**Kick-off: brass table telescope**

We want a polished brass telescope on its own table stand. Buyers put it on a sideboard or desk as an ornament, but they also look through it at the garden, the harbour or the hills. It therefore has to work as an instrument as well as look like one. Plan for 600 a year.

**The view**
- Upright image, magnified 9 to 12 times.
- At least 30 mm of clear aperture and a field of at least 2 degrees.
- Focus from the far distance down to 5 m, fine enough to set with one hand.

**Aiming**
- Turns through a full circle, and tilts at least 45 degrees up and down.
- Stays where it is pointed when let go.
- Height adjustable by at least 80 mm.
- All daily adjustments are made without tools.

**Size and mass**
- Telescope no longer than 330 mm with its cover on and the focus run right out.
- With the telescope level and the stand at its lowest, the whole must go on a shelf with 400 mm of clear height.
- Feet within a 270 mm circle in use. For packing they must draw in by hand to within a 120 mm circle.
- No more than 1.6 kg complete.

**Strength and stability**
- Must not tip on a slope of 8 degrees, at any height and in any direction of aim.
- People lean on things: 30 N pressed down on the telescope above its support must not make it sink, at any height.

**Surroundings**
- Dry rooms and terraces in fair weather. It need not be sealed against rain.
- The front lens needs a dust cover that cannot be mislaid.

Processes and suppliers are open. Please come back with a layout, the sizing behind it, and a plain verdict on each point above, including what still has to be tested.

**Design reasoning**

**Ten times, upright, in 330 mm**

The view sets the length, so I start there. The simplest upright telescope has a concave eyepiece. With a 150 mm objective of 34 mm aperture and a −15 mm eyepiece, the objective's image is 3.4 mm wide and about 23.5 mm from the eye. That is 8.3 degrees apparent, or 0.8 degrees real, and the brief asks for 2. Prisms would need a wide housing in the middle of a slim tube. I take a lens relay: two 15 mm doublets of f 40, crown to crown, which act as one lens of about 20 mm and turn the image over at nearly its own size.

The eyepiece is an f 30 singlet with an f 25 doublet: 1/(1/30 + 1/25 − 3.5/750) = 14.6 mm. An even relay then gives 150/14.6 = 10.3 times, and I estimate 10.6 with the true spacings. A 7 mm field stop gives about 7/150 rad, or 2.7 degrees. An f 200 objective would add 50 mm to a telescope that is already 295 mm long, so f 150 stays.

**Focusing to a fifth of a millimetre**

An object at 5 m moves the image by 150²/4850 = 4.6 mm. I allow 4.5 mm inward and 10 mm outward from infinity, because a bought objective may be 3 mm off either way.

One dioptre at the eye is only 14.6²/1000 = 0.21 mm of travel. A tube pushed by hand sticks and jumps by more than that. A rack and pinion would do it, but puts a knob on the side and needs gear cutting. I choose a ring with an internal helix of 10 mm lead: 0.21 mm becomes 7.7 degrees, about 2 mm at the ring's rim.

A 4.45 mm steel pin on the draw tube's front cell runs through a straight 4.5 mm slot in the guide tube and into the 4.6 mm helix. The slot stops the tube turning, and its ends limit the travel. Two collars with felt washers hold the ring lengthwise. A felt in the end bead drags on the draw tube with about 5 N, against 1 N of weight, so the tube can't slip within the pin's play. Springing back, the felt could turn the ring with at most 5 × 10/2π = 8 N mm, against about 100 N mm of felt friction, so focus should stay put without a spring.

**Holding a tail-heavy tube**

A ball head frees every direction at once, and the telescope drops when it is loosened. I separate the motions: a fork turns on a 12 mm spigot, and a saddle under the barrel tilts in the fork. The telescope is tail-heavy by an estimated 0.23 N m at worst.

A plain bolt through the fork would first have to bend its 2.8 mm cheeks inward by 0.25 mm each. At about 1,770 N/mm that is 440 N before anything is gripped. So the bolt has a square neck that slides through the near cheek and presses the tongue, between leather washers, on the far one. Four disc springs under the nut keep 180 N there as the leather settles. With a friction coefficient of 0.3 and mean radii of 3.75 and 2.9 mm, that holds 180 × 0.3 × 6.65 = 0.36 N m.

**Pillar and feet**

Eighty millimetres on a 2 mm pitch screw is 40 turns, so the pillar slides and clamps. The inner tube is 15.9 mm with a 1.95 mm wall, in an outer tube of 24 mm. Half a newton metre on the M4 thumb screw gives 0.5/(0.2 × 0.004) = 625 N. Gripped on two sides at a friction of 0.15, the tube holds 187 N. Taking one diameter of its length as working, that pinch bends the wall to about 140 MPa; a 1 mm wall would see some 550 MPa. A bush on the tube's foot is the second bearing and the upper stop, with 32 mm of overlap left.

For the base, a round plate within the 120 mm packing circle is tempting. On three pads, so that it doesn't rock, its tipping line is at most 30 mm from the centre. With the centre of gravity an estimated 245 mm up and 17 mm toward the tail, it tips at 3 degrees. Three folding legs, whose feet bear on the table out to 117 mm from the centre, put that line half as far out, at 58 mm: atan(41/245) = 9.5 degrees.

Spread, each leg stops against a 66 mm disc above its pivot. Under 30 N plus the weight, about 15 N per foot at 90 mm becomes 180 N on the disc at 7.4 mm. Over a 15 mm width, the 2.5 mm plate sees about 100 MPa beside the boss. Half-hard C260 sheet, which yields at about 350 MPa, carries that; soft sheet yields near 100, so the temper has to be specified. Folded through 50 degrees, the legs lie within a 92 mm circle, held by wave washers.

**Brass in small batches**

At 600 a year I avoid dies. The legs and hub are sand-cast brass with 1.5 degrees of draft; the outline stays as cast, and only faces and slots that fit are milled. Barrel, pillars, guide tube and draw tube are drawn tube; all but the plain inner pillar are threaded, at 0.5 mm pitch so that thin walls survive. The barrel's 1 mm wall weighs 124 g; 2 mm would add nearly 120 g at the top of the stand, where it hurts most. Boss, fork, collars, objective cell, eye cap and knobs are turned from free-cutting brass, and the fork is then milled. The saddle is milled from bar. The disc, felts and leather are laser-cut, the cap is spun, and the chain is bent from wire. The relay's cell, and the small rings that space and shut in the relay and eyepiece lenses, are aluminium, anodised black. I buy the lenses, standard screws, nuts and washers, and the disc springs.

**Order of assembly**

Legs and wave washers are pushed up ramps into the hub and pivoted; then disc and boss are bolted on, and the outer pillar is screwed into the boss. The top collar is bonded to the inner pillar, the height collar slipped on, and only then the foot bush bonded, since neither end passes the collar afterwards. The column goes into the outer pillar, and the fork on top.

Saddle and chain eye go on the empty barrel. The relay and eyepiece lenses are shut in their cells on the bench. The front collar is fixed on the guide tube, the draw tube goes in, the pin is screwed in through the slot, and the ring is wound over it. Rear collar, bead and eyepiece follow. This unit is screwed to the barrel, then the objective. Last come the tilt bolt, springs and nut, the cap and its chain.

**What the targets get**

- Magnification: estimated 10.6, upright; to be tested.
- Aperture: met, 34 mm.
- Field: estimated 2.7 degrees; to be tested.
- Focus to 5 m: met. It reaches about 2.4 m, or 3.5 m if the objective's focal length is 3 mm over. Setting it with one hand, at 7.7 degrees of ring per dioptre, is to be tested.
- Full circle: met; the swivel has no stop.
- Tilt of 45 degrees: met. Beyond about 70 degrees the height screw's knob can get in the way.
- Staying where pointed: 0.36 against 0.23 N m; to be tested with worn leather.
- Height travel: met, 91 mm.
- No tools in daily use: met; knurled screws, a knurled nut and the focus ring are all turned by hand.
- Length: met, about 295 mm with the chain and the focus run out.
- Shelf: met, 352 mm.
- Feet: met, 238 mm spread and 92 mm folded.
- Mass: estimated 1.4 kg; to be weighed.
- Slope of 8 degrees: about 9.5 at full height, aimed up with the eyepiece between two legs; to be tested.
- 30 N: 187 N calculated for the pillar; to be tested. The tilt joint has only 0.36 − 0.23 = 0.13 N m to spare at worst, so 30 N about 4 mm behind its bolt would turn the telescope. It needs stronger springs, or wider leather washers with a tongue, bolt neck and fork to match.
- Dust cover: met. It is chained; the felt pads' grip, an estimated 10 N, is to be tested.
- Dry use: nothing is sealed, nor need it be. How the polish and the steel wave washers last on a terrace isn't shown; a lacquer and a plating have to be specified.

The weak spots are mostly optical. The simple eyepiece's image softens away from the centre, with an estimated 10 arcminutes of blur at the eye 0.55 degrees off axis and 23 at 1.05. The edge of the field gets only about 40 % of the light. Whether all of the 2 degrees asked for is usable therefore stays open: either a better-corrected eyepiece is worked out, or the client must judge a sample. A heavy hand also matters: 0.5 N m on the ring at its end stop puts some 150 N on about 1 mm of helix flank, which may mark the brass. A flat-sided shoe on the pin would spread the load; it isn't in the model yet and has to be worked out before release.

design.py (build123d, millimetres) builds the pieces and their assembly, and ends with product, the parts list, where each made piece names the folder of its shop programs. Its other words: bodies: what moves as one, the first standing still; joins: how the copies of a body hold; joints: a tree, each at 0 in the pose drawn; after: joints that move first; holds_by: the pair that keeps a setting, or hand, or load; lifted: off the floor for this move; flexible: thin and springy; stops: copies that meet at the end of a range; couples: gears, screws, belts and cables; order: each copy with the way it comes from, and how far; show: about six seconds of the product at work; slack: loose by nature, but captive; in_place: wound, tied or threaded where it sits; yearly: how many are made in a year; spec: the ratings, loads, sizes and flows of such a product. Part 1 of 2:

FILE: design.py
"""Brass table telescope: a spyglass with a focus ring on a tilt and swivel head, a sliding pillar and three folding legs."""
import math
from collections import namedtuple

from build123d import *


Thread = namedtuple("Thread", "d pitch length")
Lens = namedtuple("Lens", "d thick crown_r back_r")
FINE = 0.5  # pitch of the threads on tubes
RELIEF = {FINE: 1.3, 0.4: 0.9}  # width of a thread's relief groove, by pitch
PLAY = 0.1  # sliding fits, taken off the shaft
EDGE = 0.3  # broken edges
RING_KNURL, KNOB_KNURL = 0.3, 0.2  # depth of the straight knurls

# Legs, hub and disc
LEG_WAYS = (-91, 29, 149)
LEG_T, DRAFT, LEG_FOLD = 5.9, 1.5, 50
PIVOT_R, PIVOT_Z, PIVOT_HOLE = 25, 81.5, 4.2
HUB_H, HUB_R, HUB_ARM, HUB_CORNER, HUB_FILLET = 13, 30.5, 16, 1.5, 4
HUB_SLOT, HUB_SLOT_R = LEG_T + PLAY, 15.5
HUB_SEAT, HUB_SEAT_R = 6.5, 20.5  # a flat for each screw's head, so far from the arm's middle and from the centre
RAMP_W, RAMP_ANGLE = 1.3, 30  # under each slot; it presses the wave washer flat as the leg goes in
RAMP_H = RAMP_W / math.tan(math.radians(RAMP_ANGLE))
LEG_SCREW = Thread(4, 0.7, 14)  # ISO 4762 M4
WAVE_D, WAVE_HOLE, WAVE_T, WAVE_SEAT, WAVE_SEAT_H = 9, 4.3, 0.5, 9.2, 0.7  # a DIN 137 M4 in each leg gives its friction
LEG_CORNERS = [(-8, 2.5, 3), (-3, 8.5, 6), (27.5, 8.5, 19), (48, -38, 36), (90, -56, 2), (94, -PIVOT_Z, 1.5), (85, -PIVOT_Z, 1.5),
               (82.5, -67, 3), (44, -56, 46), (18, -6.5, 17), (-5, -6.5, 3)]  # out and up from the pivot, and radius
STOP_R, STOP_END, STOP_RUN_OUT = 8, 11, 5.5  # milled faces that meet the disc, spread and folded
DISC_D, DISC_T, DISC_EDGE = 66, 2.5, 0.6
BASE_BOLT, BASE_HOLE, WASHER_D, WASHER_HOLE, WASHER_T = Thread(6, 1, 30), 6.6, 12, 6.4, 1.6  # ISO 4017 M6 and ISO 7089
DISC_Z = PIVOT_Z + HUB_H / 2

# Pillar
BOSS_Z, BOSS_H, BOSS_NECK = DISC_Z + DISC_T, 27, 28.5
FLANGE_D, FLANGE_RIM, DOME_D, DOME_H, DOME_R, STEP_H = 47.5, 2.5, 35, 7.5, 14, 9
BOSS_GROOVE, BOSS_GROOVE_W, BOSS_GROOVE_Z = 27.5, 2, 21.5
BOSS_FLOOR, BOSS_MOUTH, BOSS_RECESS, BOSS_RECESS_H = 11, 8, 42, 4
OUTER_D, OUTER_BORE, OUTER_Z, OUTER_TOP = 24, 22, BOSS_Z + BOSS_FLOOR, 242
FOOT_THREAD = Thread(OUTER_D, FINE, BOSS_H - BOSS_FLOOR - BOSS_MOUTH)
COLLAR_D, COLLAR_H, COLLAR_BORE, COLLAR_SCREW_WAY = 26, 10, 16, -79
COLLAR_THREAD = Thread(22.5, FINE, 7)
INNER_D, INNER_BORE, INNER_Z = COLLAR_BORE - PLAY, 12, 205  # a wall that the thumb screw can't dent
GUIDE_D, GUIDE_LAND, GUIDE_NECK, GUIDE_H = OUTER_BORE - 2 * PLAY, 4, 17.5, 15  # second bearing and pull-out stop
HEAD_D, TOP_Z, TOP_H = 20, 328, 10
TOP_SOCKET, SWIVEL_D, SWIVEL_H, SWIVEL_GROOVE, SWIVEL_GROOVE_W, SWIVEL_BORE = 8, 12, 14, 8, 5, 4
THUMB_D, THUMB_H, THUMB_THREAD, THUMB_PLAIN = 13, 4, Thread(4, 0.7, 16), 2

# Head
PAN = -33
FORK_Z, FORK_BODY, FORK_H, FORK_W, FORK_SLOT, FORK_SCREW_Z = TOP_Z + TOP_H, 18.5, 39, 12, 6.4, 6
FORK_BLANK = 17.5  # turned before the cheeks are milled
FORK_SOCKET = SWIVEL_H + 1
TILT_Z, TILT_HOLE, AXIS_Z = 372, 4.2, 406.5
KNOB_D, KNOB_H, KNOB_EDGE, KNOB_KNURL_L, TILT_THREAD = 10, 11.5, 1.2, 6.5, Thread(4, 0.7, 16)
# The bolt's square neck slides through the near cheek and presses the tongue on the far one, so no cheek has to bend
NECK_HOLE, NECK_R, NECK_L, NECK_BLANK = 6.5, 1.5, 4, 8
TILT_PLAIN, NUT_TAP, NUT_DRILL, NUT_RECESS, NUT_RECESS_H = 8, 8.5, 9.7, 8.2, 1.5
SPRING_D, SPRING_HOLE, SPRING_T, SPRING_FREE, SPRING_COUNT = 8, 4.2, 0.4, 0.6, 4  # DIN 2093 A 8, in series under the nut
SPRING_H = SPRING_FREE - 0.125  # as set, 180 N
FRICTION_T, FRICTION_SQUEEZE = 0.5, 0.05  # leather washers beside the tongue
SADDLE_W, SADDLE_T, SADDLE_ARC, SADDLE_FLAT, TONGUE_T, TONGUE_R, TONGUE_ROOT = 10, 5, 58, 24.5, 5, 4, 3
TILT_PACK = TONGUE_T + 2 * (FRICTION_T - FRICTION_SQUEEZE)
SADDLE_SCREW, SADDLE_SCREW_AT, SADDLE_HOLE = Thread(3, 0.5, 10), 38, 3.4  # ISO 7380 M3
PLATE_W, PLATE_T, PLATE_ARC = 6, 4, 52  # the saddle's nut plate inside the barrel
TONGUE_L = AXIS_Z - TILT_Z

# Telescope; an _X is a station along its axis, forward from the tilt bolt
BARREL_D, BARREL_BORE, BARREL_X, BARREL_END = 40, 38, -27, 92.5
CELL_D, CELL_X, CELL_BAND, CELL_L, CELL_SEAM = 42, 88, 10, 15, 0.6
CELL_THREAD = Thread(BARREL_D, FINE, BARREL_END - CELL_X)
NOSE_D, APERTURE, LENS_SEAT, CELL_TAP = 38.6, 34, 5.5, 4.6
OBJECTIVE = Lens(36, 8, 80.6, 271.7)  # cemented doublet, f 150
RETAINER_THREAD, RETAINER_SLOT, RETAINER_SLOT_H = Thread(37, FINE, 2.6), 1.5, 0.8
CAP_BORE, CAP_T, CAP_L, CAP_R, CAP_X = 41, 0.6, 7.7, 1.4, CELL_X + CELL_BAND
FELT_T, PAD_W, PAD_ARC, PAD_COUNT = 1.5, 4, 20, 3  # soft wool felt; squeezed by a fifth on the cell's nose, the pads hold the cap with about 10 N
RIM_D, RIM_L, RIM_R = 43, 4, 1.5
REDUCER_THREAD, TUBE_THREAD = Thread(38.5, FINE, 5), Thread(23.5, FINE, 6)
REDUCER_BORE, REDUCER_RECESS, REDUCER_WALL = 21, 36, 1.5
RING_D, RING_BORE, RING_X, RING_L = 32, 25, -92.5, 28.5
HELIX_D, HELIX_W, HELIX_LEAD, HELIX_MOUTH = 28.4, 4.6, 10, 1.8  # greased
KEEPER_D, KEEPER_L, KEEPER_EDGE, KEEPER_BEAD, KEEPER_BEAD_L, KEEPER_SCREW_WAY = 31, 7.5, 0.8, 27.5, 2, -122
SET_SCREW, SET_TIP, SET_SLOT, SET_SLOT_H = Thread(3, 0.5, 4), 0.3, 0.4, 0.8  # ISO 7434 M3, slotted
RING_GAP, RING_FELT_D, RING_FELT_SEAT = 0.2, 30, 1.2  # a felt in each collar takes up the ring's end play
KEEPER_XS = (RING_X + RING_L + RING_GAP, RING_X - RING_GAP)
TUBE_D, TUBE_X, TUBE_END = RING_BORE - PLAY, -123.5, BARREL_X - RIM_L
TUBE_BORE, SLOT_W = 23, 4.5
SET_HOLE, SET_SEAT = 1, SET_TIP + 2 * SET_SCREW.length - (KEEPER_D - TUBE_D)
BEAD_D, BEAD_L, BEAD_R, BEAD_BORE = 28, 3.5, 1.2, 20
DRAW_D, DRAW_X, DRAW_END = BEAD_BORE - PLAY, -150, -76
BEAD_GROOVE, BEAD_GROOVE_W, DRAW_FELT_ARC = DRAW_D + 2 * (FELT_T - 0.1), 1.85, 358  # its felt holds the draw tube with about 5 N
DRAW_BORE, DRAW_THREAD = 18, Thread(18.5, FINE, 5)
SLIDER_D, SLIDER_L, SLIDER_BORE = TUBE_BORE - 1.5 * PLAY, 8, 11  # greased
PIN_X, PIN_D, PIN_H, PIN_SUNK, PIN_THREAD = -72, SLOT_W - PLAY / 2, 3.5, 1, Thread(3, FINE, 4.7)
PIN_KEY, PIN_KEY_H, PIN_PILOT, PIN_PILOT_H = 2, 1.5, 2.05, 2
FOCUS_IN, FOCUS_OUT = 4.5, 10  # from infinity; 5 m takes 4.6 out, and the objective may be off by 3 either way
SLOT_Z, SLOT_L = PIN_X - TUBE_X + (FOCUS_IN - FOCUS_OUT) / 2, FOCUS_IN + FOCUS_OUT + PIN_D - SLOT_W
SET_ZS = [x + way * KEEPER_L / 2 - TUBE_X for x, way in zip(KEEPER_XS, (1, -1))]
EYE_D, EYE_L, EYE_NECK, EYE_NECK_L, EYE_FLARE_L, EYE_FLARE_R, EYE_EDGE = 31, 15, 22, 2, 10.5, 11, 2
EYE_HOLE, EYE_DISH, EYE_FLOOR, EYE_LIP = 10.5, 26, 24, 1

# Erector and eyepiece, 10.6 x in all over a field of 2.7 degrees; each is shut in its own cell on the bench
ERECTOR, ERECTOR_X, ERECTOR_GAP = Lens(15, 5.2, 19.97, 92.07), -95, 1  # two doublets of f 40, crown to crown about this station
ERECTOR_CLEAR, APERTURE_STOP, ERECTOR_THREAD = 14, 13.4, Thread(16, FINE, 4)
TAIL_D, TAIL_X = 17.6, -105  # the erector cell inside the draw tube
EYE_LENS, EYE_LENS_X, EYE_SEAT_L = Lens(12, 2.71, 15.51, None), -157, 1.4  # f 30, its flat toward the eye
FIELD_LENS, EYEPIECE_GAP, LENS_RING_BORE = Lens(12.5, 5.7, 11.38, 89.92), 2, 10.9  # a doublet of f 25
STOP_THREAD, STOP_D, STOP_BORE, STOP_T, FIELD_STOP, FIELD_STOP_X = Thread(14, FINE, 5), 13.2, 11.5, 0.8, 7, -137
EYE_NOSE_D, EYE_NOSE_X, RUN_OUT = 16, -142.5, 0.6

# Chain
EYELET_D, EYELET_R, EYELET_BASE, EYELET_BASE_H, EYELET_H, EYELET_HOLE, EYELET_X = 4.5, 2, 5.5, 1, 4, 2.5, 84.5
EYELET_THREAD, NUT_FLATS, NUT_T = Thread(2, 0.4, 3), 4, 1.6  # ISO 4032 M2
LINK_R, LINK_WIRE, LINK_ARC, LINK_SLACK = 5, 1.4, 358, 0.25
LINK_WAYS = (25, 5, -5, -5, -5, -10, -58, -90, -125, -165, -175, -180)  # each link's lean from plumb, from the cap on
PULLED_WAYS = (18, -2, -12, -12, -12, -17, -62, -94, -120, -160, -170)  # with the cap just off
PLUMB_WAYS = (-180,) * len(PULLED_WAYS)  # with the cap hanging


def sag(radius, d):
    """Height of a spherical face over its circle of diameter d."""
    return radius - math.sqrt(radius**2 - d**2 / 4)


def rod(d, z0, z1, mode=Mode.ADD):
    with Locations((0, 0, (z0 + z1) / 2)):
        Cylinder(d / 2, abs(z1 - z0), mode=mode)


def bore(d, z0, z1):
    rod(d, z0, z1, Mode.SUBTRACT)


def cross_hole(d, z, way, depth, start=0):
    """A radial hole from the axis, or from a start, outward."""
    with Locations(Pos(0, 0, z) * Rot(0, 0, way) * Rot(0, 90, 0)):
        bore(d, start, depth)


def rims(piece, d, *heights):
    """The round edges of diameter d, at the given heights or at all."""
    return [e for e in piece.edges().filter_by(GeomType.CIRCLE) if abs(2 * e.radius - d) < 1e-4 and abs(e.normal().Z) > 0.99
            and (not heights or any(abs(e.arc_center.Z - z) < 1e-4 for z in heights))]


def stud(piece, thread, z, way):
    """A thread that stands out from the shoulder at z, with its relief and lead-in."""
    tip = z + way * thread.length
    rod(thread.d - 1.3 * thread.pitch, z, tip)
    rod(thread.d, z + way * RELIEF[thread.pitch], tip)
    chamfer(rims(piece, thread.d, tip), 0.65 * thread.pitch)


def knurl(d, z0, z1, depth):
    """Straight flutes at a pitch of about 1."""
    teeth = 2 * round(1.5 * d)
    with BuildSketch(Plane.XY.offset(z0)) as flutes:
        with PolarLocations(d / 2, teeth, 180 / teeth):
            RegularPolygon(depth, 4)
    extrude(flutes.sketch, amount=z1 - z0, mode=Mode.SUBTRACT)


def leg_outline():
    with BuildSketch() as outline:
        with BuildLine():
            FilletPolyline([c[:2] for c in LEG_CORNERS], radius=[c[2] for c in LEG_CORNERS], close=True)
        make_face()
    return outline.sketch


def leg_stops():
    """From the heel over the pivot: both flats lie half the hub's height from it."""
    top = HUB_H / 2
    shoulder = Vector(-top * math.tan(math.radians(LEG_FOLD / 2)), top)
    heel = shoulder - Vector(STOP_END, 0).rotate(Axis.Z, LEG_FOLD)
    return FilletPolyline(heel, shoulder, (STOP_END, top), (STOP_END + top, 2 * top), radius=[STOP_R, STOP_RUN_OUT], mode=Mode.PRIVATE)


def make_leg():
    stops = leg_stops()
    with BuildPart() as leg:
        extrude(leg_outline(), amount=LEG_T / 2, taper=DRAFT)
        mirror(about=Plane.XY)
        with BuildSketch():
            with BuildLine():
                add(stops)
                Polyline(stops @ 1, ((stops @ 0).X, HUB_H), stops @ 0)
            make_face()
        extrude(amount=LEG_T, both=True, mode=Mode.SUBTRACT)
        Hole(PIVOT_HOLE / 2)
        bore(WAVE_SEAT, -LEG_T / 2, WAVE_SEAT_H - LEG_T / 2)
    return leg.part


def hub_outline():
    with BuildSketch() as star:
        with PolarLocations(HUB_R / 2, len(LEG_WAYS)):
            Rectangle(HUB_R, HUB_ARM)
        fillet(star.vertices().sort_by_distance((0, 0, 0))[:3], HUB_FILLET)
        fillet(star.vertices().sort_by_distance((0, 0, 0))[-6:], HUB_CORNER)
    return star.sketch


def make_hub():
    with BuildPart() as hub:
        extrude(hub_outline(), amount=HUB_H / 2, taper=DRAFT)
        mirror(about=Plane.XY)
        for width, height, taper in ((HUB_SLOT, HUB_H, 0), (HUB_SLOT + 2 * RAMP_W, RAMP_H, RAMP_ANGLE)):
            with BuildSketch(Plane.XY.offset(-HUB_H / 2)):
                with PolarLocations(PIVOT_R, len(LEG_WAYS)):
                    SlotCenterToCenter(2 * (PIVOT_R - HUB_SLOT_R), width)
            extrude(amount=height, taper=taper, mode=Mode.SUBTRACT)
        with BuildSketch():
            with PolarLocations(HUB_R, len(LEG_WAYS)), Locations((0, HUB_SEAT + HUB_SLOT / 2)):
                SlotCenterToCenter(2 * (HUB_R - HUB_SEAT_R), HUB_SLOT)
        extrude(amount=HUB_H, both=True, mode=Mode.SUBTRACT)
        Hole(BASE_HOLE / 2)
        with PolarLocations(PIVOT_R, len(LEG_WAYS)):
            cross_hole(PIVOT_HOLE, 0, 90, HUB_ARM / 2)
            cross_hole(LEG_SCREW.d, 0, -90, HUB_ARM / 2)
    return hub.part


def make_disc():
    with BuildPart() as disc:
        rod(DISC_D, 0, DISC_T)
        fillet(rims(disc, DISC_D), DISC_EDGE)
        bore(BASE_HOLE, 0, DISC_T)
    return disc.part


def make_boss():
    with BuildPart() as boss:
        with BuildSketch(Plane.XZ):
            with BuildLine():
                Polyline((DOME_D / 2, DOME_H), (0, DOME_H), (0, 0), (FLANGE_D / 2, 0), (FLANGE_D / 2, FLANGE_RIM))
                RadiusArc((DOME_D / 2, DOME_H), (FLANGE_D / 2, FLANGE_RIM), DOME_R)
            make_face()
        revolve(axis=Axis.Z)
        rod(DOME_D, DOME_H, STEP_H)
        rod(BOSS_NECK, STEP_H, BOSS_GROOVE_Z)
        rod(BOSS_GROOVE, STEP_H, BOSS_H)
        rod(BOSS_NECK, BOSS_GROOVE_Z + BOSS_GROOVE_W, BOSS_H)
        fillet(rims(boss, BOSS_NECK, BOSS_H) + rims(boss, DOME_D, STEP_H), 1)
        bore(OUTER_D + 2 * PLAY, BOSS_H - BOSS_MOUTH, BOSS_H)
        bore(FOOT_THREAD.d, BOSS_FLOOR, BOSS_H)
        bore(FOOT_THREAD.d + 2 * PLAY, BOSS_FLOOR, BOSS_FLOOR + RELIEF[FOOT_THREAD.pitch])
        bore(BASE_BOLT.d, 0, BOSS_FLOOR)
        bore(BOSS_RECESS, 0, BOSS_RECESS_H)
    return boss.part


def make_outer_pillar():
    top = OUTER_TOP - OUTER_Z
    with BuildPart() as tube:
        rod(OUTER_D, 0, top)
        chamfer(rims(tube, OUTER_D, 0), 0.65 * FOOT_THREAD.pitch)
        bore(OUTER_BORE, 0, top)
        bore(COLLAR_THREAD.d, top - COLLAR_THREAD.length - RELIEF[FINE], top)
    return tube.part


def make_height_collar():
    with BuildPart() as collar:
        rod(COLLAR_D, 0, COLLAR_H)
        fillet(rims(collar, COLLAR_D, COLLAR_H), 1)
        stud(collar, COLLAR_THREAD, 0, -1)
        bore(COLLAR_BORE, -COLLAR_THREAD.length, COLLAR_H)
        chamfer(rims(collar, COLLAR_BORE, COLLAR_H), 0.5)
        cross_hole(THUMB_THREAD.d, COLLAR_H / 2, 0, COLLAR_D)
    return collar.part


def make_inner_pillar():
    with BuildPart() as tube:
        rod(INNER_D, 0, TOP_Z + TOP_SOCKET - INNER_Z)
        chamfer(rims(tube, INNER_D), EDGE)
        Hole(INNER_BORE / 2)
    return tube.part


def make_pillar_guide():
    with BuildPart() as guide:
        rod(GUIDE_D, 0, GUIDE_LAND)
        chamfer(rims(guide, GUIDE_D, GUIDE_LAND), 0.5)
        rod(GUIDE_NECK, GUIDE_LAND, GUIDE_H)
        Hole(COLLAR_BORE / 2)
    return guide.part


def make_top_collar():
    groove = TOP_H + FORK_SCREW_Z
    with BuildPart() as collar:
        rod(HEAD_D, 0, TOP_H)
        chamfer(rims(collar, HEAD_D), EDGE)
        rod(SWIVEL_D - PLAY / 2, TOP_H, groove - SWIVEL_GROOVE_W / 2)
        rod(SWIVEL_GROOVE, TOP_H, TOP_H + SWIVEL_H)
        rod(SWIVEL_D - PLAY / 2, groove + SWIVEL_GROOVE_W / 2, TOP_H + SWIVEL_H)
        chamfer(rims(collar, SWIVEL_D - PLAY / 2, TOP_H + SWIVEL_H), 0.5)
        bore(COLLAR_BORE, 0, TOP_SOCKET)
        Hole(SWIVEL_BORE / 2)  # vents the bonded socket
    return collar.part


def fork_blank():
    with BuildPart() as blank:
        rod(HEAD_D, 0, FORK_BODY)
        chamfer(rims(blank, HEAD_D), EDGE)
        rod(FORK_BLANK, FORK_BODY, FORK_H)
        bore(SWIVEL_D, 0, FORK_SOCKET)
    return blank.part


def make_fork():
    with BuildPart() as fork:
        add(fork_blank())
        split(bisect_by=Plane.XY.offset(FORK_BODY), keep=Keep.BOTTOM)
        with BuildSketch(Plane.XY.offset(FORK_BODY)):
            Rectangle(FORK_W, FORK_W)
            Rectangle(FORK_W, FORK_SLOT, mode=Mode.SUBTRACT)
        extrude(amount=FORK_H - FORK_BODY)
        cross_hole(TILT_HOLE, TILT_Z - FORK_Z, 90, FORK_W)
        with BuildSketch(Plane.XZ):
            with Locations((0, TILT_Z - FORK_Z)):
                RectangleRounded(NECK_HOLE, NECK_HOLE, NECK_R)
        extrude(amount=FORK_W, mode=Mode.SUBTRACT)
        cross_hole(THUMB_THREAD.d, FORK_SCREW_Z, -90, HEAD_D)
    return fork.part


def make_thumb_screw():
    tip = -THUMB_THREAD.length
    with BuildPart() as screw:
        rod(THUMB_D, 0, THUMB_H)
        chamfer(rims(screw, THUMB_D), 0.5)
        rod(THUMB_THREAD.d, tip, 0)
        chamfer(rims(screw, THUMB_THREAD.d, tip), 0.5)
        knurl(THUMB_D, 0, THUMB_H, KNOB_KNURL)
    return screw.part


def knob(piece):
    rod(KNOB_D, 0, KNOB_H)
    fillet(rims(piece, KNOB_D, KNOB_H), KNOB_EDGE)
    chamfer(rims(piece, KNOB_D, 0), EDGE)
    knurl(KNOB_D, 0, KNOB_KNURL_L, KNOB_KNURL)


def tilt_bolt_blank():
    tip = -NECK_L - TILT_THREAD.length
    with BuildPart() as bolt:
        knob(bolt)
        rod(NECK_BLANK, -NECK_L, 0)
        rod(TILT_THREAD.d, tip, 0)
        chamfer(rims(bolt, TILT_THREAD.d, tip), 0.5)
    return bolt.part


def make_tilt_bolt():
    with BuildPart() as bolt:
        add(tilt_bolt_blank())
        with BuildSketch():
            Circle(KNOB_D / 2)
            RectangleRounded(NECK_HOLE - PLAY, NECK_HOLE - PLAY, NECK_R, mode=Mode.SUBTRACT)
        extrude(amount=-NECK_L, mode=Mode.SUBTRACT)
    return bolt.part


def make_tilt_nut():
    with BuildPart() as nut:
        knob(nut)
        bore(NUT_RECESS, 0, NUT_RECESS_H)
        bore(TILT_THREAD.d, 0, NUT_TAP)
        bore(TILT_THREAD.d - TILT_THREAD.pitch, 0, NUT_DRILL)
    return nut.part


def saddle_outline():
    """Seen along the barrel, with the tongue toward +x."""
    outside = BARREL_D / 2 + SADDLE_T
    with BuildSketch() as outline:
        with BuildLine():
            arc = CenterArc((0, 0), outside, -SADDLE_ARC, 2 * SADDLE_ARC)
            Polyline(arc @ 1, (0, 0), arc @ 0)
        make_face()
        with PolarLocations(SADDLE_FLAT, 2, -SADDLE_SCREW_AT, 2 * SADDLE_SCREW_AT, endpoint=True):
            Rectangle(SADDLE_T, BARREL_D, align=(Align.MIN, Align.CENTER), mode=Mode.SUBTRACT)  # screw seats
        Rectangle(TONGUE_L + SADDLE_W / 2, TONGUE_T, align=(Align.MIN, Align.CENTER))
        Circle(BARREL_D / 2, mode=Mode.SUBTRACT)
        fillet(outline.vertices().sort_by_distance((outside, 0, 0))[:2], TONGUE_ROOT)
    return outline.sketch

def make_saddle():
    with BuildPart() as saddle:
        extrude(saddle_outline(), amount=SADDLE_W / 2, dir=(0, 0, 1), both=True)
        fillet(saddle.edges().filter_by(Axis.Y).group_by(Axis.X)[-1], TONGUE_R)
        with Locations(Pos(TONGUE_L, 0, 0) * Rot(90, 0, 0)):
            Cylinder(TILT_HOLE / 2, TONGUE_T, mode=Mode.SUBTRACT)
        for way in (SADDLE_SCREW_AT, -SADDLE_SCREW_AT):
            cross_hole(SADDLE_HOLE, 0, way, BARREL_D)
    return saddle.part


def nut_plate_outline():
    with BuildSketch() as outline:
        with BuildLine():
            arc = CenterArc((0, 0), BARREL_BORE / 2, -PLATE_ARC, 2 * PLATE_ARC)
            Polyline(arc @ 1, (0, 0), arc @ 0)
        make_face()
        Circle(BARREL_BORE / 2 - PLATE_T, mode=Mode.SUBTRACT)
    return outline.sketch


def make_nut_plate():
    with BuildPart() as plate:
        extrude(nut_plate_outline(), amount=PLATE_W / 2, dir=(0, 0, 1), both=True)
        for way in (SADDLE_SCREW_AT, -SADDLE_SCREW_AT):
            cross_hole(SADDLE_SCREW.d, 0, way, BARREL_D)
    return plate.part


def make_barrel():
    length = BARREL_END - BARREL_X
    with BuildPart() as barrel:
        rod(BARREL_D, 0, length)
        chamfer(rims(barrel, BARREL_D, length), EDGE)
        Hole(BARREL_BORE / 2)
        bore(REDUCER_THREAD.d, 0, REDUCER_THREAD.length + RELIEF[FINE])
        for way in (SADDLE_SCREW_AT, -SADDLE_SCREW_AT):
            cross_hole(SADDLE_HOLE, -BARREL_X, way, BARREL_D)
        cross_hole(EYELET_THREAD.d + 2 * PLAY, EYELET_X - BARREL_X, 0, BARREL_D)
    return barrel.part


def make_objective_cell():
    with BuildPart() as cell:
        rod(CELL_D, 0, CELL_BAND)
        chamfer(rims(cell, CELL_D, CELL_BAND), CELL_SEAM)
        rod(NOSE_D, CELL_BAND, CELL_L)
        chamfer(rims(cell, NOSE_D, CELL_L), 0.5)
        bore(APERTURE, 0, CELL_L)
        bore(CELL_THREAD.d, 0, CELL_THREAD.length)
        bore(CELL_THREAD.d + 2 * PLAY, CELL_THREAD.length - RELIEF[CELL_THREAD.pitch], CELL_THREAD.length)
        bore(OBJECTIVE.d + PLAY, LENS_SEAT, CELL_L)
        bore(RETAINER_THREAD.d, CELL_L - CELL_TAP - RUN_OUT, CELL_L)
    return cell.part


def make_retainer(thread=RETAINER_THREAD, clear=APERTURE):
    with BuildPart() as ring:
        rod(thread.d, 0, thread.length)
        Hole(clear / 2)
        with Locations((0, 0, thread.length)):
            Box(RETAINER_SLOT, thread.d, 2 * RETAINER_SLOT_H, mode=Mode.SUBTRACT)
    return ring.part


def make_cap():
    with BuildPart() as cap:
        rod(CAP_BORE + 2 * CAP_T, 0, CAP_L)
        bore(CAP_BORE, 0, CAP_L - CAP_T)
        fillet(rims(cap, CAP_BORE, CAP_L - CAP_T), CAP_R)
        fillet(rims(cap, CAP_BORE + 2 * CAP_T, CAP_L), CAP_R + CAP_T)
        Hole(EYELET_THREAD.d / 2 + PLAY)
    return cap.part


def make_felt(seat_d, width, arc):
    """A strip that lines a bore."""
    with BuildPart() as felt:
        with BuildSketch(Plane.XZ):
            with Locations((seat_d / 2, 0)):
                Rectangle(FELT_T, width, align=(Align.MAX, Align.MIN))
        revolve(axis=Axis.Z, revolution_arc=arc)
    return felt.part


def make_cap_felt():
    return make_felt(CAP_BORE, PAD_W, PAD_ARC)


def make_draw_felt():
    return make_felt(BEAD_GROOVE, BEAD_GROOVE_W, DRAW_FELT_ARC)


def make_reducer():
    with BuildPart() as reducer:
        rod(RIM_D, 0, RIM_L)
        fillet(rims(reducer, RIM_D), RIM_R)
        stud(reducer, REDUCER_THREAD, RIM_L, 1)
        stud(reducer, TUBE_THREAD, 0, -1)
        Hole(REDUCER_BORE / 2)
        bore(REDUCER_RECESS, REDUCER_WALL, RIM_L + REDUCER_THREAD.length)
    return reducer.part


def make_guide_tube():
    length = TUBE_END - TUBE_X
    with BuildPart() as tube:
        rod(TUBE_D, 0, length)
        Hole(TUBE_BORE / 2)
        bore(TUBE_THREAD.d, 0, TUBE_THREAD.length + RELIEF[FINE])
        bore(TUBE_THREAD.d, length - TUBE_THREAD.length - RELIEF[FINE], length)
        with BuildSketch(Plane.YZ):
            with Locations((0, SLOT_Z)):
                SlotCenterToCenter(SLOT_L, SLOT_W, rotation=90)
        extrude(amount=TUBE_D, mode=Mode.SUBTRACT)
        with Locations(*[radial(Pos(0, 0, z), KEEPER_SCREW_WAY, TUBE_D / 2) for z in SET_ZS]):
            CounterSinkHole(SET_HOLE / 2, SET_SEAT / 2, TUBE_D / 2, 90)
    return tube.part


def ring_blank():
    with BuildPart() as blank:
        rod(RING_D, 0, RING_L)
        chamfer(rims(blank, RING_D), 0.5)
        Hole(RING_BORE / 2)
        chamfer(rims(blank, RING_BORE), HELIX_MOUTH)  # takes off the helix's feather edge
    return blank.part


def make_focus_ring():
    with BuildPart() as turn:
        with BuildSketch(Plane.XZ):
            with Locations((HELIX_D / 2, 0)):
                Rectangle((HELIX_D - RING_BORE) / 2 + 1, HELIX_W, align=(Align.MAX, Align.CENTER))
        sweep(path=Edge.make_helix(HELIX_LEAD, HELIX_LEAD, HELIX_D / 2), is_frenet=True)
    with BuildPart() as ring:
        add(ring_blank())
        for k in range(-3, 2):
            add(turn.part.moved(Pos(0, 0, PIN_X - RING_X + k * HELIX_LEAD)), mode=Mode.SUBTRACT)
        knurl(RING_D, 0, RING_L, RING_KNURL)
    return ring.part


def make_ring_collar():
    with BuildPart() as collar:
        rod(KEEPER_D, 0, KEEPER_L)
        chamfer(rims(collar, KEEPER_D, KEEPER_L), KEEPER_EDGE)
        rod(KEEPER_BEAD, KEEPER_L, KEEPER_L + KEEPER_BEAD_L)
        fillet(rims(collar, KEEPER_BEAD, KEEPER_L + KEEPER_BEAD_L), KEEPER_EDGE)
        Hole(RING_BORE / 2)
        bore(RING_FELT_D, 0, RING_FELT_SEAT)
        cross_hole(SET_SCREW.d, KEEPER_L / 2, 0, KEEPER_D)
    return collar.part


def make_end_bead():
    with BuildPart() as bead:
        rod(BEAD_D, -BEAD_L, 0)
        fillet(rims(bead, BEAD_D), BEAD_R)
        stud(bead, TUBE_THREAD, 0, 1)
        Hole(BEAD_BORE / 2)
        bore(BEAD_GROOVE, -(BEAD_L + BEAD_GROOVE_W) / 2, -(BEAD_L - BEAD_GROOVE_W) / 2)
    return bead.part


def make_draw_tube():
    length = DRAW_END - DRAW_X
    with BuildPart() as tube:
        rod(DRAW_D, 0, length)
        chamfer(rims(tube, DRAW_D), 0.2)
        Hole(DRAW_BORE / 2)
        bore(DRAW_THREAD.d, 0, DRAW_THREAD.length + RELIEF[FINE])
        bore(DRAW_THREAD.d, length - DRAW_THREAD.length - RELIEF[FINE], length)
    return tube.part


ERECTOR_GRIP = ERECTOR_GAP / 2 + ERECTOR.thick - sag(ERECTOR.back_r, ERECTOR_CLEAR)  # from the pair's middle to the shoulder or the retainer
TAIL_TAP = ERECTOR_X - ERECTOR_GRIP - TAIL_X + RUN_OUT
FIELD_LENS_X = EYE_LENS_X + EYE_LENS.thick + EYEPIECE_GAP + FIELD_LENS.thick
STOP_X = FIELD_LENS_X - sag(FIELD_LENS.back_r, STOP_BORE)
NOSE_TAP = EYE_NOSE_X - STOP_X + RUN_OUT
LENS_RING_X = EYE_LENS_X + EYE_LENS.thick - sag(EYE_LENS.crown_r, LENS_RING_BORE)


def make_erector_cell():
    tail = TAIL_X - DRAW_END
    with BuildPart() as cell:
        rod(SLIDER_D, 0, SLIDER_L)
        chamfer(rims(cell, SLIDER_D), EDGE)
        stud(cell, DRAW_THREAD, 0, -1)
        rod(TAIL_D, tail, 0)
        Hole(SLIDER_BORE / 2)
        bore(ERECTOR_CLEAR, tail, 0)
        bore(ERECTOR.d + PLAY, tail, ERECTOR_X + ERECTOR_GRIP - DRAW_END)
        bore(ERECTOR_THREAD.d, tail, tail + TAIL_TAP + RUN_OUT)
        chamfer(rims(cell, ERECTOR.d + PLAY, tail + TAIL_TAP + RUN_OUT), 0.2)
        cross_hole(PIN_THREAD.d, PIN_X - DRAW_END, 0, SLIDER_D)
        cross_hole(SLOT_W, PIN_X - DRAW_END, 0, SLIDER_D, start=SLIDER_D / 2 - PIN_SUNK)
    return cell.part


def make_drive_pin():
    with BuildPart() as pin:
        rod(PIN_D, 0, PIN_H)
        chamfer(rims(pin, PIN_D, PIN_H), EDGE)
        stud(pin, PIN_THREAD, 0, -1)
        bore(PIN_PILOT, PIN_H - PIN_PILOT_H, PIN_H)
        with BuildSketch(Plane.XY.offset(PIN_H)):
            RegularPolygon(PIN_KEY / 2, 6, major_radius=False)
        extrude(amount=-PIN_KEY_H, mode=Mode.SUBTRACT)
    return pin.part


ERECTOR_SPACER_L = ERECTOR_GAP + 2 * sag(ERECTOR.crown_r, APERTURE_STOP)


def make_erector_spacer():
    return make_washer(ERECTOR.d, APERTURE_STOP, ERECTOR_SPACER_L)


def make_erector_retainer():
    return make_retainer(ERECTOR_THREAD, ERECTOR_CLEAR)


def make_lens_ring():
    return make_washer(FIELD_LENS.d, LENS_RING_BORE, EYEPIECE_GAP + sum(sag(lens.crown_r, LENS_RING_BORE) for lens in (EYE_LENS, FIELD_LENS)))


def make_field_stop():
    """It screws down on the field lens and so shuts the eyepiece."""
    length = FIELD_STOP_X - STOP_X
    with BuildPart() as sleeve:
        rod(STOP_THREAD.d, 0, STOP_THREAD.length)
        rod(STOP_D, 0, length)
        chamfer(rims(sleeve, STOP_THREAD.d, 0), EDGE)
        Hole(FIELD_STOP / 2)
        bore(STOP_BORE, 0, length - STOP_T)
    return sleeve.part


def make_eye_cap():
    seat, nose = EYE_LENS_X - DRAW_X, EYE_NOSE_X - DRAW_X
    with BuildPart() as cap:
        with BuildSketch(Plane.XZ):
            with BuildLine():
                Polyline((EYE_NECK / 2, -EYE_NECK_L), (EYE_NECK / 2, 0), (0, 0), (0, seat - EYE_LIP), (EYE_FLOOR / 2, seat - EYE_LIP),
                         (EYE_DISH / 2, -EYE_L), (EYE_D / 2, -EYE_L), (EYE_D / 2, -EYE_FLARE_L))
                RadiusArc((EYE_NECK / 2, -EYE_NECK_L), (EYE_D / 2, -EYE_FLARE_L), EYE_FLARE_R)
            make_face()
        revolve(axis=Axis.Z)
        fillet(rims(cap, EYE_D, -EYE_L), EYE_EDGE)
        fillet(rims(cap, EYE_DISH, -EYE_L), 0.5)
        fillet(rims(cap, EYE_NECK, 0), 0.6)
        stud(cap, DRAW_THREAD, 0, 1)
        rod(EYE_NOSE_D, 0, nose)
        Hole(EYE_HOLE / 2)
        bore(EYE_LENS.d + PLAY, seat, nose)
        bore(FIELD_LENS.d + PLAY, seat + EYE_SEAT_L, nose)
        bore(STOP_THREAD.d, nose - NOSE_TAP - RUN_OUT, nose)
        chamfer(rims(cap, EYE_LENS.d + PLAY, seat + EYE_SEAT_L), 0.1)
        chamfer(rims(cap, FIELD_LENS.d + PLAY, nose - NOSE_TAP - RUN_OUT), 0.45)
    return cap.part


def make_chain_eye():
    with BuildPart() as eye:
        rod(EYELET_D, 0, EYELET_H + EYELET_D / 2 + EDGE)
        fillet(eye.edges().group_by(Axis.Z)[-1], EYELET_R)
        rod(EYELET_BASE, 0, EYELET_BASE_H)
        stud(eye, EYELET_THREAD, 0, -1)
        with Locations(Pos(0, 0, EYELET_H) * Rot(90, 0, 0)):
            Cylinder(EYELET_HOLE / 2, EYELET_D, mode=Mode.SUBTRACT)
    return eye.part


def make_chain_link():
    with BuildPart() as link:
        with BuildSketch(Plane.XZ):
            with Locations((LINK_R, 0)):
                Circle(LINK_WIRE / 2)
        revolve(axis=Axis.Z, revolution_arc=LINK_ARC)
    return link.part


def make_washer(d, hole, t):
    with BuildPart() as washer:
        rod(d, 0, t)
        Hole(hole / 2)
    return washer.part


def make_tilt_washer():
    return make_washer(SADDLE_W, TILT_HOLE, FRICTION_T)


def make_ring_felt():
    return make_washer(RING_FELT_D, RING_BORE, FELT_T)


# Bought parts

def make_lens(lens):
    """The middle of its back lies at the origin; a doublet's crown and flint are drawn as one"""
    with BuildPart() as glass:
        with BuildSketch(Plane.XZ):
            with BuildLine():
                top = TangentArc((0, lens.thick), (lens.d / 2, lens.thick - sag(lens.crown_r, lens.d)), tangent=(1, 0))
                low = TangentArc((0, 0), (lens.d / 2, sag(lens.back_r, lens.d)), tangent=(1, 0)) if lens.back_r else Line((0, 0), (lens.d / 2, 0))
                Line(top @ 0, low @ 0)
                Line(top @ 1, low @ 1)
            make_face()
        revolve(axis=Axis.Z)
    return glass.part


def make_screw(thread, head_d, head_h, key, rounding):
    with BuildPart() as screw:
        rod(thread.d, -thread.length, 0)
        rod(head_d, 0, head_h)
        fillet(rims(screw, head_d, head_h), rounding)
        with BuildSketch(Plane.XY.offset(head_h)):
            RegularPolygon(key / 2, 6, major_radius=False)
        extrude(amount=-0.4 * thread.d, mode=Mode.SUBTRACT)
    return screw.part


SET_CONE = (SET_SCREW.d - SET_TIP) / 2


def make_set_screw():
    with BuildPart() as screw:
        rod(SET_SCREW.d, -SET_SCREW.length, 0)
        chamfer(rims(screw, SET_SCREW.d, -SET_SCREW.length), SET_CONE)
        Box(SET_SCREW.d, SET_SLOT, 2 * SET_SLOT_H, mode=Mode.SUBTRACT)
    return screw.part


def make_hexagon(flats, height, thread=None, hole=None):
    with BuildPart() as piece:
        with BuildSketch():
            RegularPolygon(flats / 2, 6, major_radius=False)
        extrude(amount=height)
        if thread:
            rod(thread.d, -thread.length, 0)
        else:
            Hole(hole / 2)
    return piece.part


def make_disc_spring():
    with BuildPart() as spring:
        with BuildSketch(Plane.XZ):
            Polygon((SPRING_D / 2, 0), (SPRING_D / 2, SPRING_T), (SPRING_HOLE / 2, SPRING_H), (SPRING_HOLE / 2, SPRING_H - SPRING_T), align=None)
        revolve(axis=Axis.Z)
    return spring.part


# Places
HEAD = Rot(0, 0, PAN)
TONGUE = HEAD * Pos(0, (FORK_SLOT - TILT_PACK) / 2, TILT_Z)  # against the far cheek
SCOPE = TONGUE * Pos(0, 0, TONGUE_L)
FLIP = Rot(180, 0, 0)
LEGS = [Rot(0, 0, way) * Pos(PIVOT_R, 0, PIVOT_Z) * Rot(-90, 0, 0) for way in LEG_WAYS]  # z along the pivot


def along(x):
    """A place on the telescope's axis: z forward, x down."""
    return SCOPE * Pos(x, 0, 0) * Rot(0, 90, 0)


def radial(place, way, r):
    """A place r out from the z axis of another, z outward."""
    return place * Rot(0, 0, way) * Pos(r, 0, 0) * Rot(0, 90, 0)


def chain():
    """Each link's place and the point where it hangs in the one before; every second link lies across the loop."""
    at, links = SCOPE * Pos(CAP_X + CAP_L + EYELET_H, 0, 0), []
    for k, way in enumerate(LINK_WAYS):
        half = LINK_R - (k % 2) * (LINK_WIRE + LINK_SLACK)
        lean = at * Rot(0, -way, 0)
        links.append((lean * Pos(0, 0, -half) * Rot(0, 0, 90 * (k % 2)) * Rot(0, 90, 0) * Rot(0, 0, 90), at))
        at = lean * Pos(0, 0, -2 * half) * Rot(0, way, 0)
    return links


HEIGHT_SCREW = radial(Pos(0, 0, OUTER_TOP + COLLAR_H / 2), COLLAR_SCREW_WAY, INNER_D / 2 + THUMB_THREAD.length)
SWIVEL_SCREW = radial(HEAD * Pos(0, 0, FORK_Z + FORK_SCREW_Z), -90, SWIVEL_GROOVE / 2 + THUMB_THREAD.length)
TILT_BOLT, FAR_CHEEK = radial(TONGUE, -90, TILT_PACK / 2 + NECK_L), radial(HEAD * Pos(0, 0, TILT_Z), 90, FORK_W / 2)
SPRINGS = [FAR_CHEEK * Pos(0, 0, (k + k % 2) * SPRING_H) * Rot(180 * (k % 2), 0, 0) for k in range(SPRING_COUNT)]
TILT_NUT = FAR_CHEEK * Pos(0, 0, SPRING_COUNT * SPRING_H - NUT_RECESS_H)
KEEPERS = [along(KEEPER_XS[0]) * Rot(0, 0, KEEPER_SCREW_WAY), along(KEEPER_XS[1]) * Rot(0, 0, KEEPER_SCREW_WAY) * FLIP]
SADDLE_SCREWS = [radial(along(0), way, SADDLE_FLAT) for way in (SADDLE_SCREW_AT, -SADDLE_SCREW_AT)]
LENS_X = CELL_X + LENS_SEAT - sag(OBJECTIVE.back_r, APERTURE)
RETAINER_X = LENS_X + OBJECTIVE.thick - sag(OBJECTIVE.crown_r, APERTURE)
EYELET_NUT_R = BARREL_BORE / 2 - sag(BARREL_BORE / 2, NUT_FLATS) - NUT_T

if __name__ == "__main__":
    leg, thumb_screw, ring_collar, eye, link = make_leg(), make_thumb_screw(), make_ring_collar(), make_chain_eye(), make_chain_link()
    erector, disc_spring, cap_felt = make_lens(ERECTOR), make_disc_spring(), make_cap_felt()
    leg_screw, saddle_screw = make_screw(LEG_SCREW, 7, 4, 3, 0.4), make_screw(SADDLE_SCREW, 5.7, 1.65, 2, 1.4)
    set_screw, nut = make_set_screw(), make_hexagon(NUT_FLATS, NUT_T, hole=EYELET_THREAD.d)
    wave_washer, tilt_washer, ring_felt = make_washer(WAVE_D, WAVE_HOLE, WAVE_T), make_tilt_washer(), make_ring_felt()
    assembly = Compound(children=[
        Pos(0, 0, PIVOT_Z) * Rot(0, 0, LEG_WAYS[0]) * make_hub(),  # Hub-1
        *[place * FLIP * leg for place in LEGS],  # Leg
        *[place * Pos(0, 0, LEG_T / 2 - WAVE_SEAT_H) * wave_washer for place in LEGS],  # Wave washer
        *[place * Pos(0, 0, HUB_SEAT) * leg_screw for place in LEGS],  # Leg screw
        Pos(0, 0, DISC_Z) * make_disc(),  # Disc-1
        Pos(0, 0, BOSS_Z) * make_boss(),  # Boss-1

        Pos(0, 0, DISC_Z - HUB_H - WASHER_T) * make_washer(WASHER_D, WASHER_HOLE, WASHER_T),  # Base washer-1
        Pos(0, 0, DISC_Z - HUB_H - WASHER_T) * FLIP * make_hexagon(10, 4, BASE_BOLT),  # Base bolt-1
        Pos(0, 0, OUTER_Z) * make_outer_pillar(),  # Outer pillar-1
        Pos(0, 0, OUTER_TOP) * Rot(0, 0, COLLAR_SCREW_WAY) * make_height_collar(),  # Height collar-1
        *[place * thumb_screw for place in (HEIGHT_SCREW, SWIVEL_SCREW)],  # Thumb screw
        Pos(0, 0, INNER_Z) * make_inner_pillar(),  # Inner pillar-1
        Pos(0, 0, INNER_Z) * make_pillar_guide(),  # Pillar guide-1
        Pos(0, 0, TOP_Z) * make_top_collar(),  # Top collar-1
        HEAD * Pos(0, 0, FORK_Z) * make_fork(),  # Fork-1
        TILT_BOLT * make_tilt_bolt(),  # Tilt bolt-1
        *[place * disc_spring for place in SPRINGS],  # Disc spring
        TILT_NUT * make_tilt_nut(),  # Tilt nut-1
        along(0) * make_saddle(),  # Saddle-1
        *[place * saddle_screw for place in SADDLE_SCREWS],  # Saddle screw
        along(0) * make_nut_plate(),  # Nut plate-1
        *[radial(TONGUE, way, TONGUE_T / 2) * tilt_washer for way in (-90, 90)],  # Tilt washer
        along(BARREL_X) * make_barrel(),  # Barrel-1
        along(CELL_X) * make_objective_cell(),  # Objective cell-1
        along(LENS_X) * make_lens(OBJECTIVE),  # Objective-1
        along(RETAINER_X) * make_retainer(),  # Retainer-1
        along(TUBE_END) * make_reducer(),  # Reducer-1
        along(TUBE_X) * make_guide_tube(),  # Guide tube-1
        along(RING_X) * make_focus_ring(),  # Focus ring-1
        *[place * ring_collar for place in KEEPERS],  # Ring collar
        *[place * Pos(0, 0, RING_FELT_SEAT - FELT_T) * ring_felt for place in KEEPERS],  # Ring felt
        *[radial(place * Pos(0, 0, KEEPER_L / 2), 0, KEEPER_D / 2) * set_screw for place in KEEPERS],  # Set screw
        along(TUBE_X) * make_end_bead(),  # End bead-1
        along(TUBE_X - (BEAD_L + BEAD_GROOVE_W) / 2) * make_draw_felt(),  # Draw felt-1
        along(DRAW_X) * make_draw_tube(),  # Draw tube-1
        along(DRAW_END) * make_erector_cell(),  # Erector cell-1
        radial(along(PIN_X), 0, SLIDER_D / 2 - PIN_SUNK) * make_drive_pin(),  # Drive pin-1
        *[along(ERECTOR_X) * turn * Pos(0, 0, -ERECTOR_GAP / 2 - ERECTOR.thick) * erector for turn in (FLIP, Pos())],  # Erector lens
        along(ERECTOR_X - ERECTOR_SPACER_L / 2) * make_erector_spacer(),  # Erector spacer-1
        along(ERECTOR_X - ERECTOR_GRIP) * FLIP * make_erector_retainer(),  # Erector retainer-1
        along(STOP_X) * make_field_stop(),  # Field stop-1
        along(FIELD_LENS_X) * FLIP * make_lens(FIELD_LENS),  # Field lens-1
        along(LENS_RING_X) * make_lens_ring(),  # Lens ring-1
        along(EYE_LENS_X) * make_lens(EYE_LENS),  # Eyepiece lens-1
        along(DRAW_X) * make_eye_cap(),  # Eye cap-1
        along(CAP_X) * make_cap(),  # Cap-1
        *[along(CAP_X + EDGE) * place * cap_felt for place in PolarLocations(0, PAD_COUNT)],  # Cap felt
        along(CAP_X + CAP_L) * eye,  # Chain eye-1
        radial(along(EYELET_X), 0, BARREL_D / 2) * Rot(0, 0, 90) * eye,  # Chain eye-2
        along(CAP_X + CAP_L - CAP_T - NUT_T) * nut,  # Eye nut-1
        radial(along(EYELET_X), 0, EYELET_NUT_R) * nut,  # Eye nut-2
        *[place * link for place, _ in chain()],  # Chain link
    ])


def point(place):
    return list(place.position)


def axis(place):
    return list(place.z_axis.direction)


def thread(size, male, start, way, length=None, r=None):
    """A thread from its tip or mouth: along z from start, or, with r, inward from that radius at height start and bearing way."""
    length = length or size.length
    ends = [[0, 0, start + way * d] if r is None else point(radial(Pos(0, 0, start), way, r - d)) for d in (0, length)]
    return {"male": male, "d": size.d, "pitch": size.pitch, "from": ends[0], "to": ends[1]}


def on_stud(size, shoulder, way):
    return thread(size, True, shoulder + way * size.length, -way, size.length - RELIEF[size.pitch])


def made(name, *threads, material="brass C360", finish="polished brass", **more):
    return {name: {"folder": name.lower().replace(" ", "_"), "material": material, "finish": finish, "threads": list(threads), **more}}


def glass(name, grams):
    return {"bought": name, "material": "glass", "finish": "clear glass", "grams": grams}


def put(*copies, way, travel, **more):
    return {"put": list(copies), "from": way, "travel": travel, **more}


def clamp_screw(name, on, place, size, travel):
    return {"name": name, "type": "screw", "on": on, "moves": name, "at": point(place), "axis": axis(place), "pitch": size.pitch, "range": [0, 360 * travel / size.pitch], "comes_out": True}


def hang(cap_turn, ways, tilt=0):
    """The chain's joints with the cap turned so far and the links at these leans."""
    turns = [cap_turn, *(new - old for new, old in zip(ways, LINK_WAYS)), tilt]
    return {name: turns[k] - turns[k + 1] for k, name in enumerate(CHAIN[:-1])}


def swing(reach, r, pillar_d):
    """The tilt at which a point so far along the telescope and r below its axis touches a pillar."""
    return math.degrees(math.atan2(TONGUE_L - r, reach) + math.acos(pillar_d / 2 / math.hypot(reach, TONGUE_L - r)))


TILT_UP = swing(EYE_L - EYE_EDGE - DRAW_X, EYE_D / 2, OUTER_D)
TILT_DOWN = -swing(EYELET_X, BARREL_D / 2 + EYELET_H + EYELET_D / 2 + EDGE, INNER_D)
MOUNT, FELT = {"material": "aluminium 6061-T6", "finish": "black anodised aluminium"}, {"material": "felt", "finish": "black felt"}
UP, DOWN, AHEAD, BACK = [0, 0, 1], [0, 0, -1], axis(along(0)), axis(along(0) * FLIP)
LINKS = [f"Chain link-{k + 1}" for k in range(len(LINK_WAYS))]
PADS, DISCS = [f"Cap felt-{k + 1}" for k in range(PAD_COUNT)], [f"Disc spring-{k + 1}" for k in range(SPRING_COUNT)]
CHAIN = ["cap", *[f"link {k}" for k in range(1, len(LINKS))], "telescope"]  # each hangs on the next
LOCKED = [("Outer pillar-1", "Boss-1"), ("Height collar-1", "Outer pillar-1"), ("Base bolt-1", "Boss-1"), *[(f"Leg screw-{k}", "Hub-1") for k in (1, 2, 3)],
          *[(f"Set screw-{k}", f"Ring collar-{k}") for k in (1, 2)], *[(f"Eye nut-{k}", f"Chain eye-{k}") for k in (1, 2)],
          ("Reducer-1", "Barrel-1"), ("Reducer-1", "Guide tube-1"),
          *[(copy, "Erector cell-1") for copy in ("Drive pin-1", "Erector retainer-1", "Draw tube-1")], ("Field stop-1", "Eye cap-1")]
FOCUS_TURN = 360 / HELIX_LEAD
HEIGHT_DOWN, HEIGHT_UP = OUTER_TOP + COLLAR_H - TOP_Z, OUTER_TOP - COLLAR_THREAD.length - INNER_Z - GUIDE_H

product = {
    "name": "Brass table telescope",
    "yearly": 600,
    "pieces": {
        **made("Leg", material="brass CC754S"),
        **made("Hub", material="brass CC754S"),
        **made("Disc", material="brass C260"),
        **made("Boss", thread(FOOT_THREAD, False, BOSS_H - BOSS_MOUTH, -1, FOOT_THREAD.length - RELIEF[FINE]), thread(BASE_BOLT, False, BOSS_FLOOR, -1, BOSS_FLOOR - BOSS_RECESS_H)),
        **made("Outer pillar", thread(FOOT_THREAD, True, 0, 1, FOOT_THREAD.length + 3), thread(COLLAR_THREAD, False, OUTER_TOP - OUTER_Z, -1, COLLAR_THREAD.length + 0.5)),
        **made("Height collar", on_stud(COLLAR_THREAD, 0, -1), thread(THUMB_THREAD, False, COLLAR_H / 2, 0, (COLLAR_D - COLLAR_BORE) / 2, COLLAR_D / 2)),
        **made("Inner pillar"),
        **made("Pillar guide"),
        **made("Top collar"),
        **made("Fork", thread(THUMB_THREAD, False, FORK_SCREW_Z, -90, (HEAD_D - SWIVEL_D) / 2, HEAD_D / 2)),
        **made("Thumb screw", thread(THUMB_THREAD, True, -THUMB_THREAD.length, 1, THUMB_THREAD.length - THUMB_PLAIN)),
        **made("Tilt bolt", thread(TILT_THREAD, True, -NECK_L - TILT_THREAD.length, 1, TILT_THREAD.length - TILT_PLAIN)),
        **made("Tilt nut", thread(TILT_THREAD, False, NUT_RECESS_H, 1, NUT_TAP - NUT_RECESS_H)),
        **made("Saddle"),
        **made("Tilt washer", material="leather", finish="brown leather"),
        **made("Nut plate", *[thread(SADDLE_SCREW, False, 0, way, PLATE_T, BARREL_BORE / 2) for way in (SADDLE_SCREW_AT, -SADDLE_SCREW_AT)], material="brass C260", finish="brass"),
        **made("Barrel", thread(REDUCER_THREAD, False, 0, 1, REDUCER_THREAD.length + 0.3), thread(CELL_THREAD, True, BARREL_END - BARREL_X, -1, CELL_THREAD.length + 0.3), inside="matt black paint"),
        **made("Objective cell", thread(CELL_THREAD, False, 0, 1, CELL_THREAD.length - RELIEF[FINE]), thread(RETAINER_THREAD, False, CELL_L, -1, CELL_TAP)),
        **made("Retainer", thread(RETAINER_THREAD, True, 0, 1)),
        **made("Cap", material="brass C260"),
        **made("Cap felt", **FELT),
        **made("Reducer", on_stud(REDUCER_THREAD, RIM_L, 1), on_stud(TUBE_THREAD, 0, -1)),
        **made("Guide tube", thread(TUBE_THREAD, False, 0, 1, TUBE_THREAD.length + 0.3), thread(TUBE_THREAD, False, TUBE_END - TUBE_X, -1, TUBE_THREAD.length + 0.5)),
        **made("Focus ring", finish="brass"),
        **made("Ring collar", thread(SET_SCREW, False, KEEPER_L / 2, 0, (KEEPER_D - RING_BORE) / 2, KEEPER_D / 2)),
        **made("Ring felt", **FELT),
        **made("End bead", on_stud(TUBE_THREAD, 0, 1)),
        **made("Draw felt", **FELT),
        **made("Draw tube", *[thread(DRAW_THREAD, False, z, way, DRAW_THREAD.length + 0.3) for z, way in ((0, 1), (DRAW_END - DRAW_X, -1))]),
        **made("Erector cell", on_stud(DRAW_THREAD, 0, -1), thread(ERECTOR_THREAD, False, TAIL_X - DRAW_END, 1, TAIL_TAP),
               thread(PIN_THREAD, False, PIN_X - DRAW_END, 0, (SLIDER_D - SLIDER_BORE) / 2 - PIN_SUNK, SLIDER_D / 2 - PIN_SUNK), **MOUNT),
        **made("Drive pin", on_stud(PIN_THREAD, 0, -1), material="free-cutting steel 11SMnPb30", finish="blackened steel"),
        **made("Erector spacer", **MOUNT),
        **made("Erector retainer", thread(ERECTOR_THREAD, True, 0, 1), **MOUNT),
        **made("Field stop", thread(STOP_THREAD, True, 0, 1), **MOUNT),
        **made("Lens ring", **MOUNT),
        **made("Eye cap", on_stud(DRAW_THREAD, 0, 1), thread(STOP_THREAD, False, EYE_NOSE_X - DRAW_X, -1, NOSE_TAP)),
        **made("Chain eye", on_stud(EYELET_THREAD, 0, -1)),
        **made("Chain link", material="brass C260", finish="brass"),
        "Objective": glass("achromatic doublet 36 mm, f 150 mm, cemented, coated", 20),
        "Erector lens": glass("achromatic doublet 15 mm, f 40 mm, coated 400-700 nm", 2.04),
        "Field lens": glass("achromatic doublet 12.5 mm, f 25 mm, coated 400-700 nm", 1.52),
        "Eyepiece lens": glass("singlet lens 12 mm, plano-convex, f 30 mm, glass", 0.6),
        "Leg screw": {"bought": "ISO4762 M4x14", "finish": "brass"},
        "Saddle screw": {"bought": "ISO7380 M3x10", "finish": "brass"},
        "Wave washer": {"bought": "DIN137 M4"},
        "Disc spring": {"bought": "disc spring DIN 2093 A, 8 x 4.2 x 0.4, 210 N", "material": "spring steel 51CrV4", "finish": "phosphated, dark grey", "grams": 0.11, "flexible": True},
        "Set screw": {"bought": "slotted set screw with cone point, ISO 7434 M3 x 4", "material": "brass", "finish": "brass", "grams": 0.16,
                      "threads": [thread(SET_SCREW, True, SET_CONE - SET_SCREW.length, 1, SET_SCREW.length - SET_CONE)]},
        "Base bolt": {"bought": "ISO4017 M6x30", "finish": "brass"},
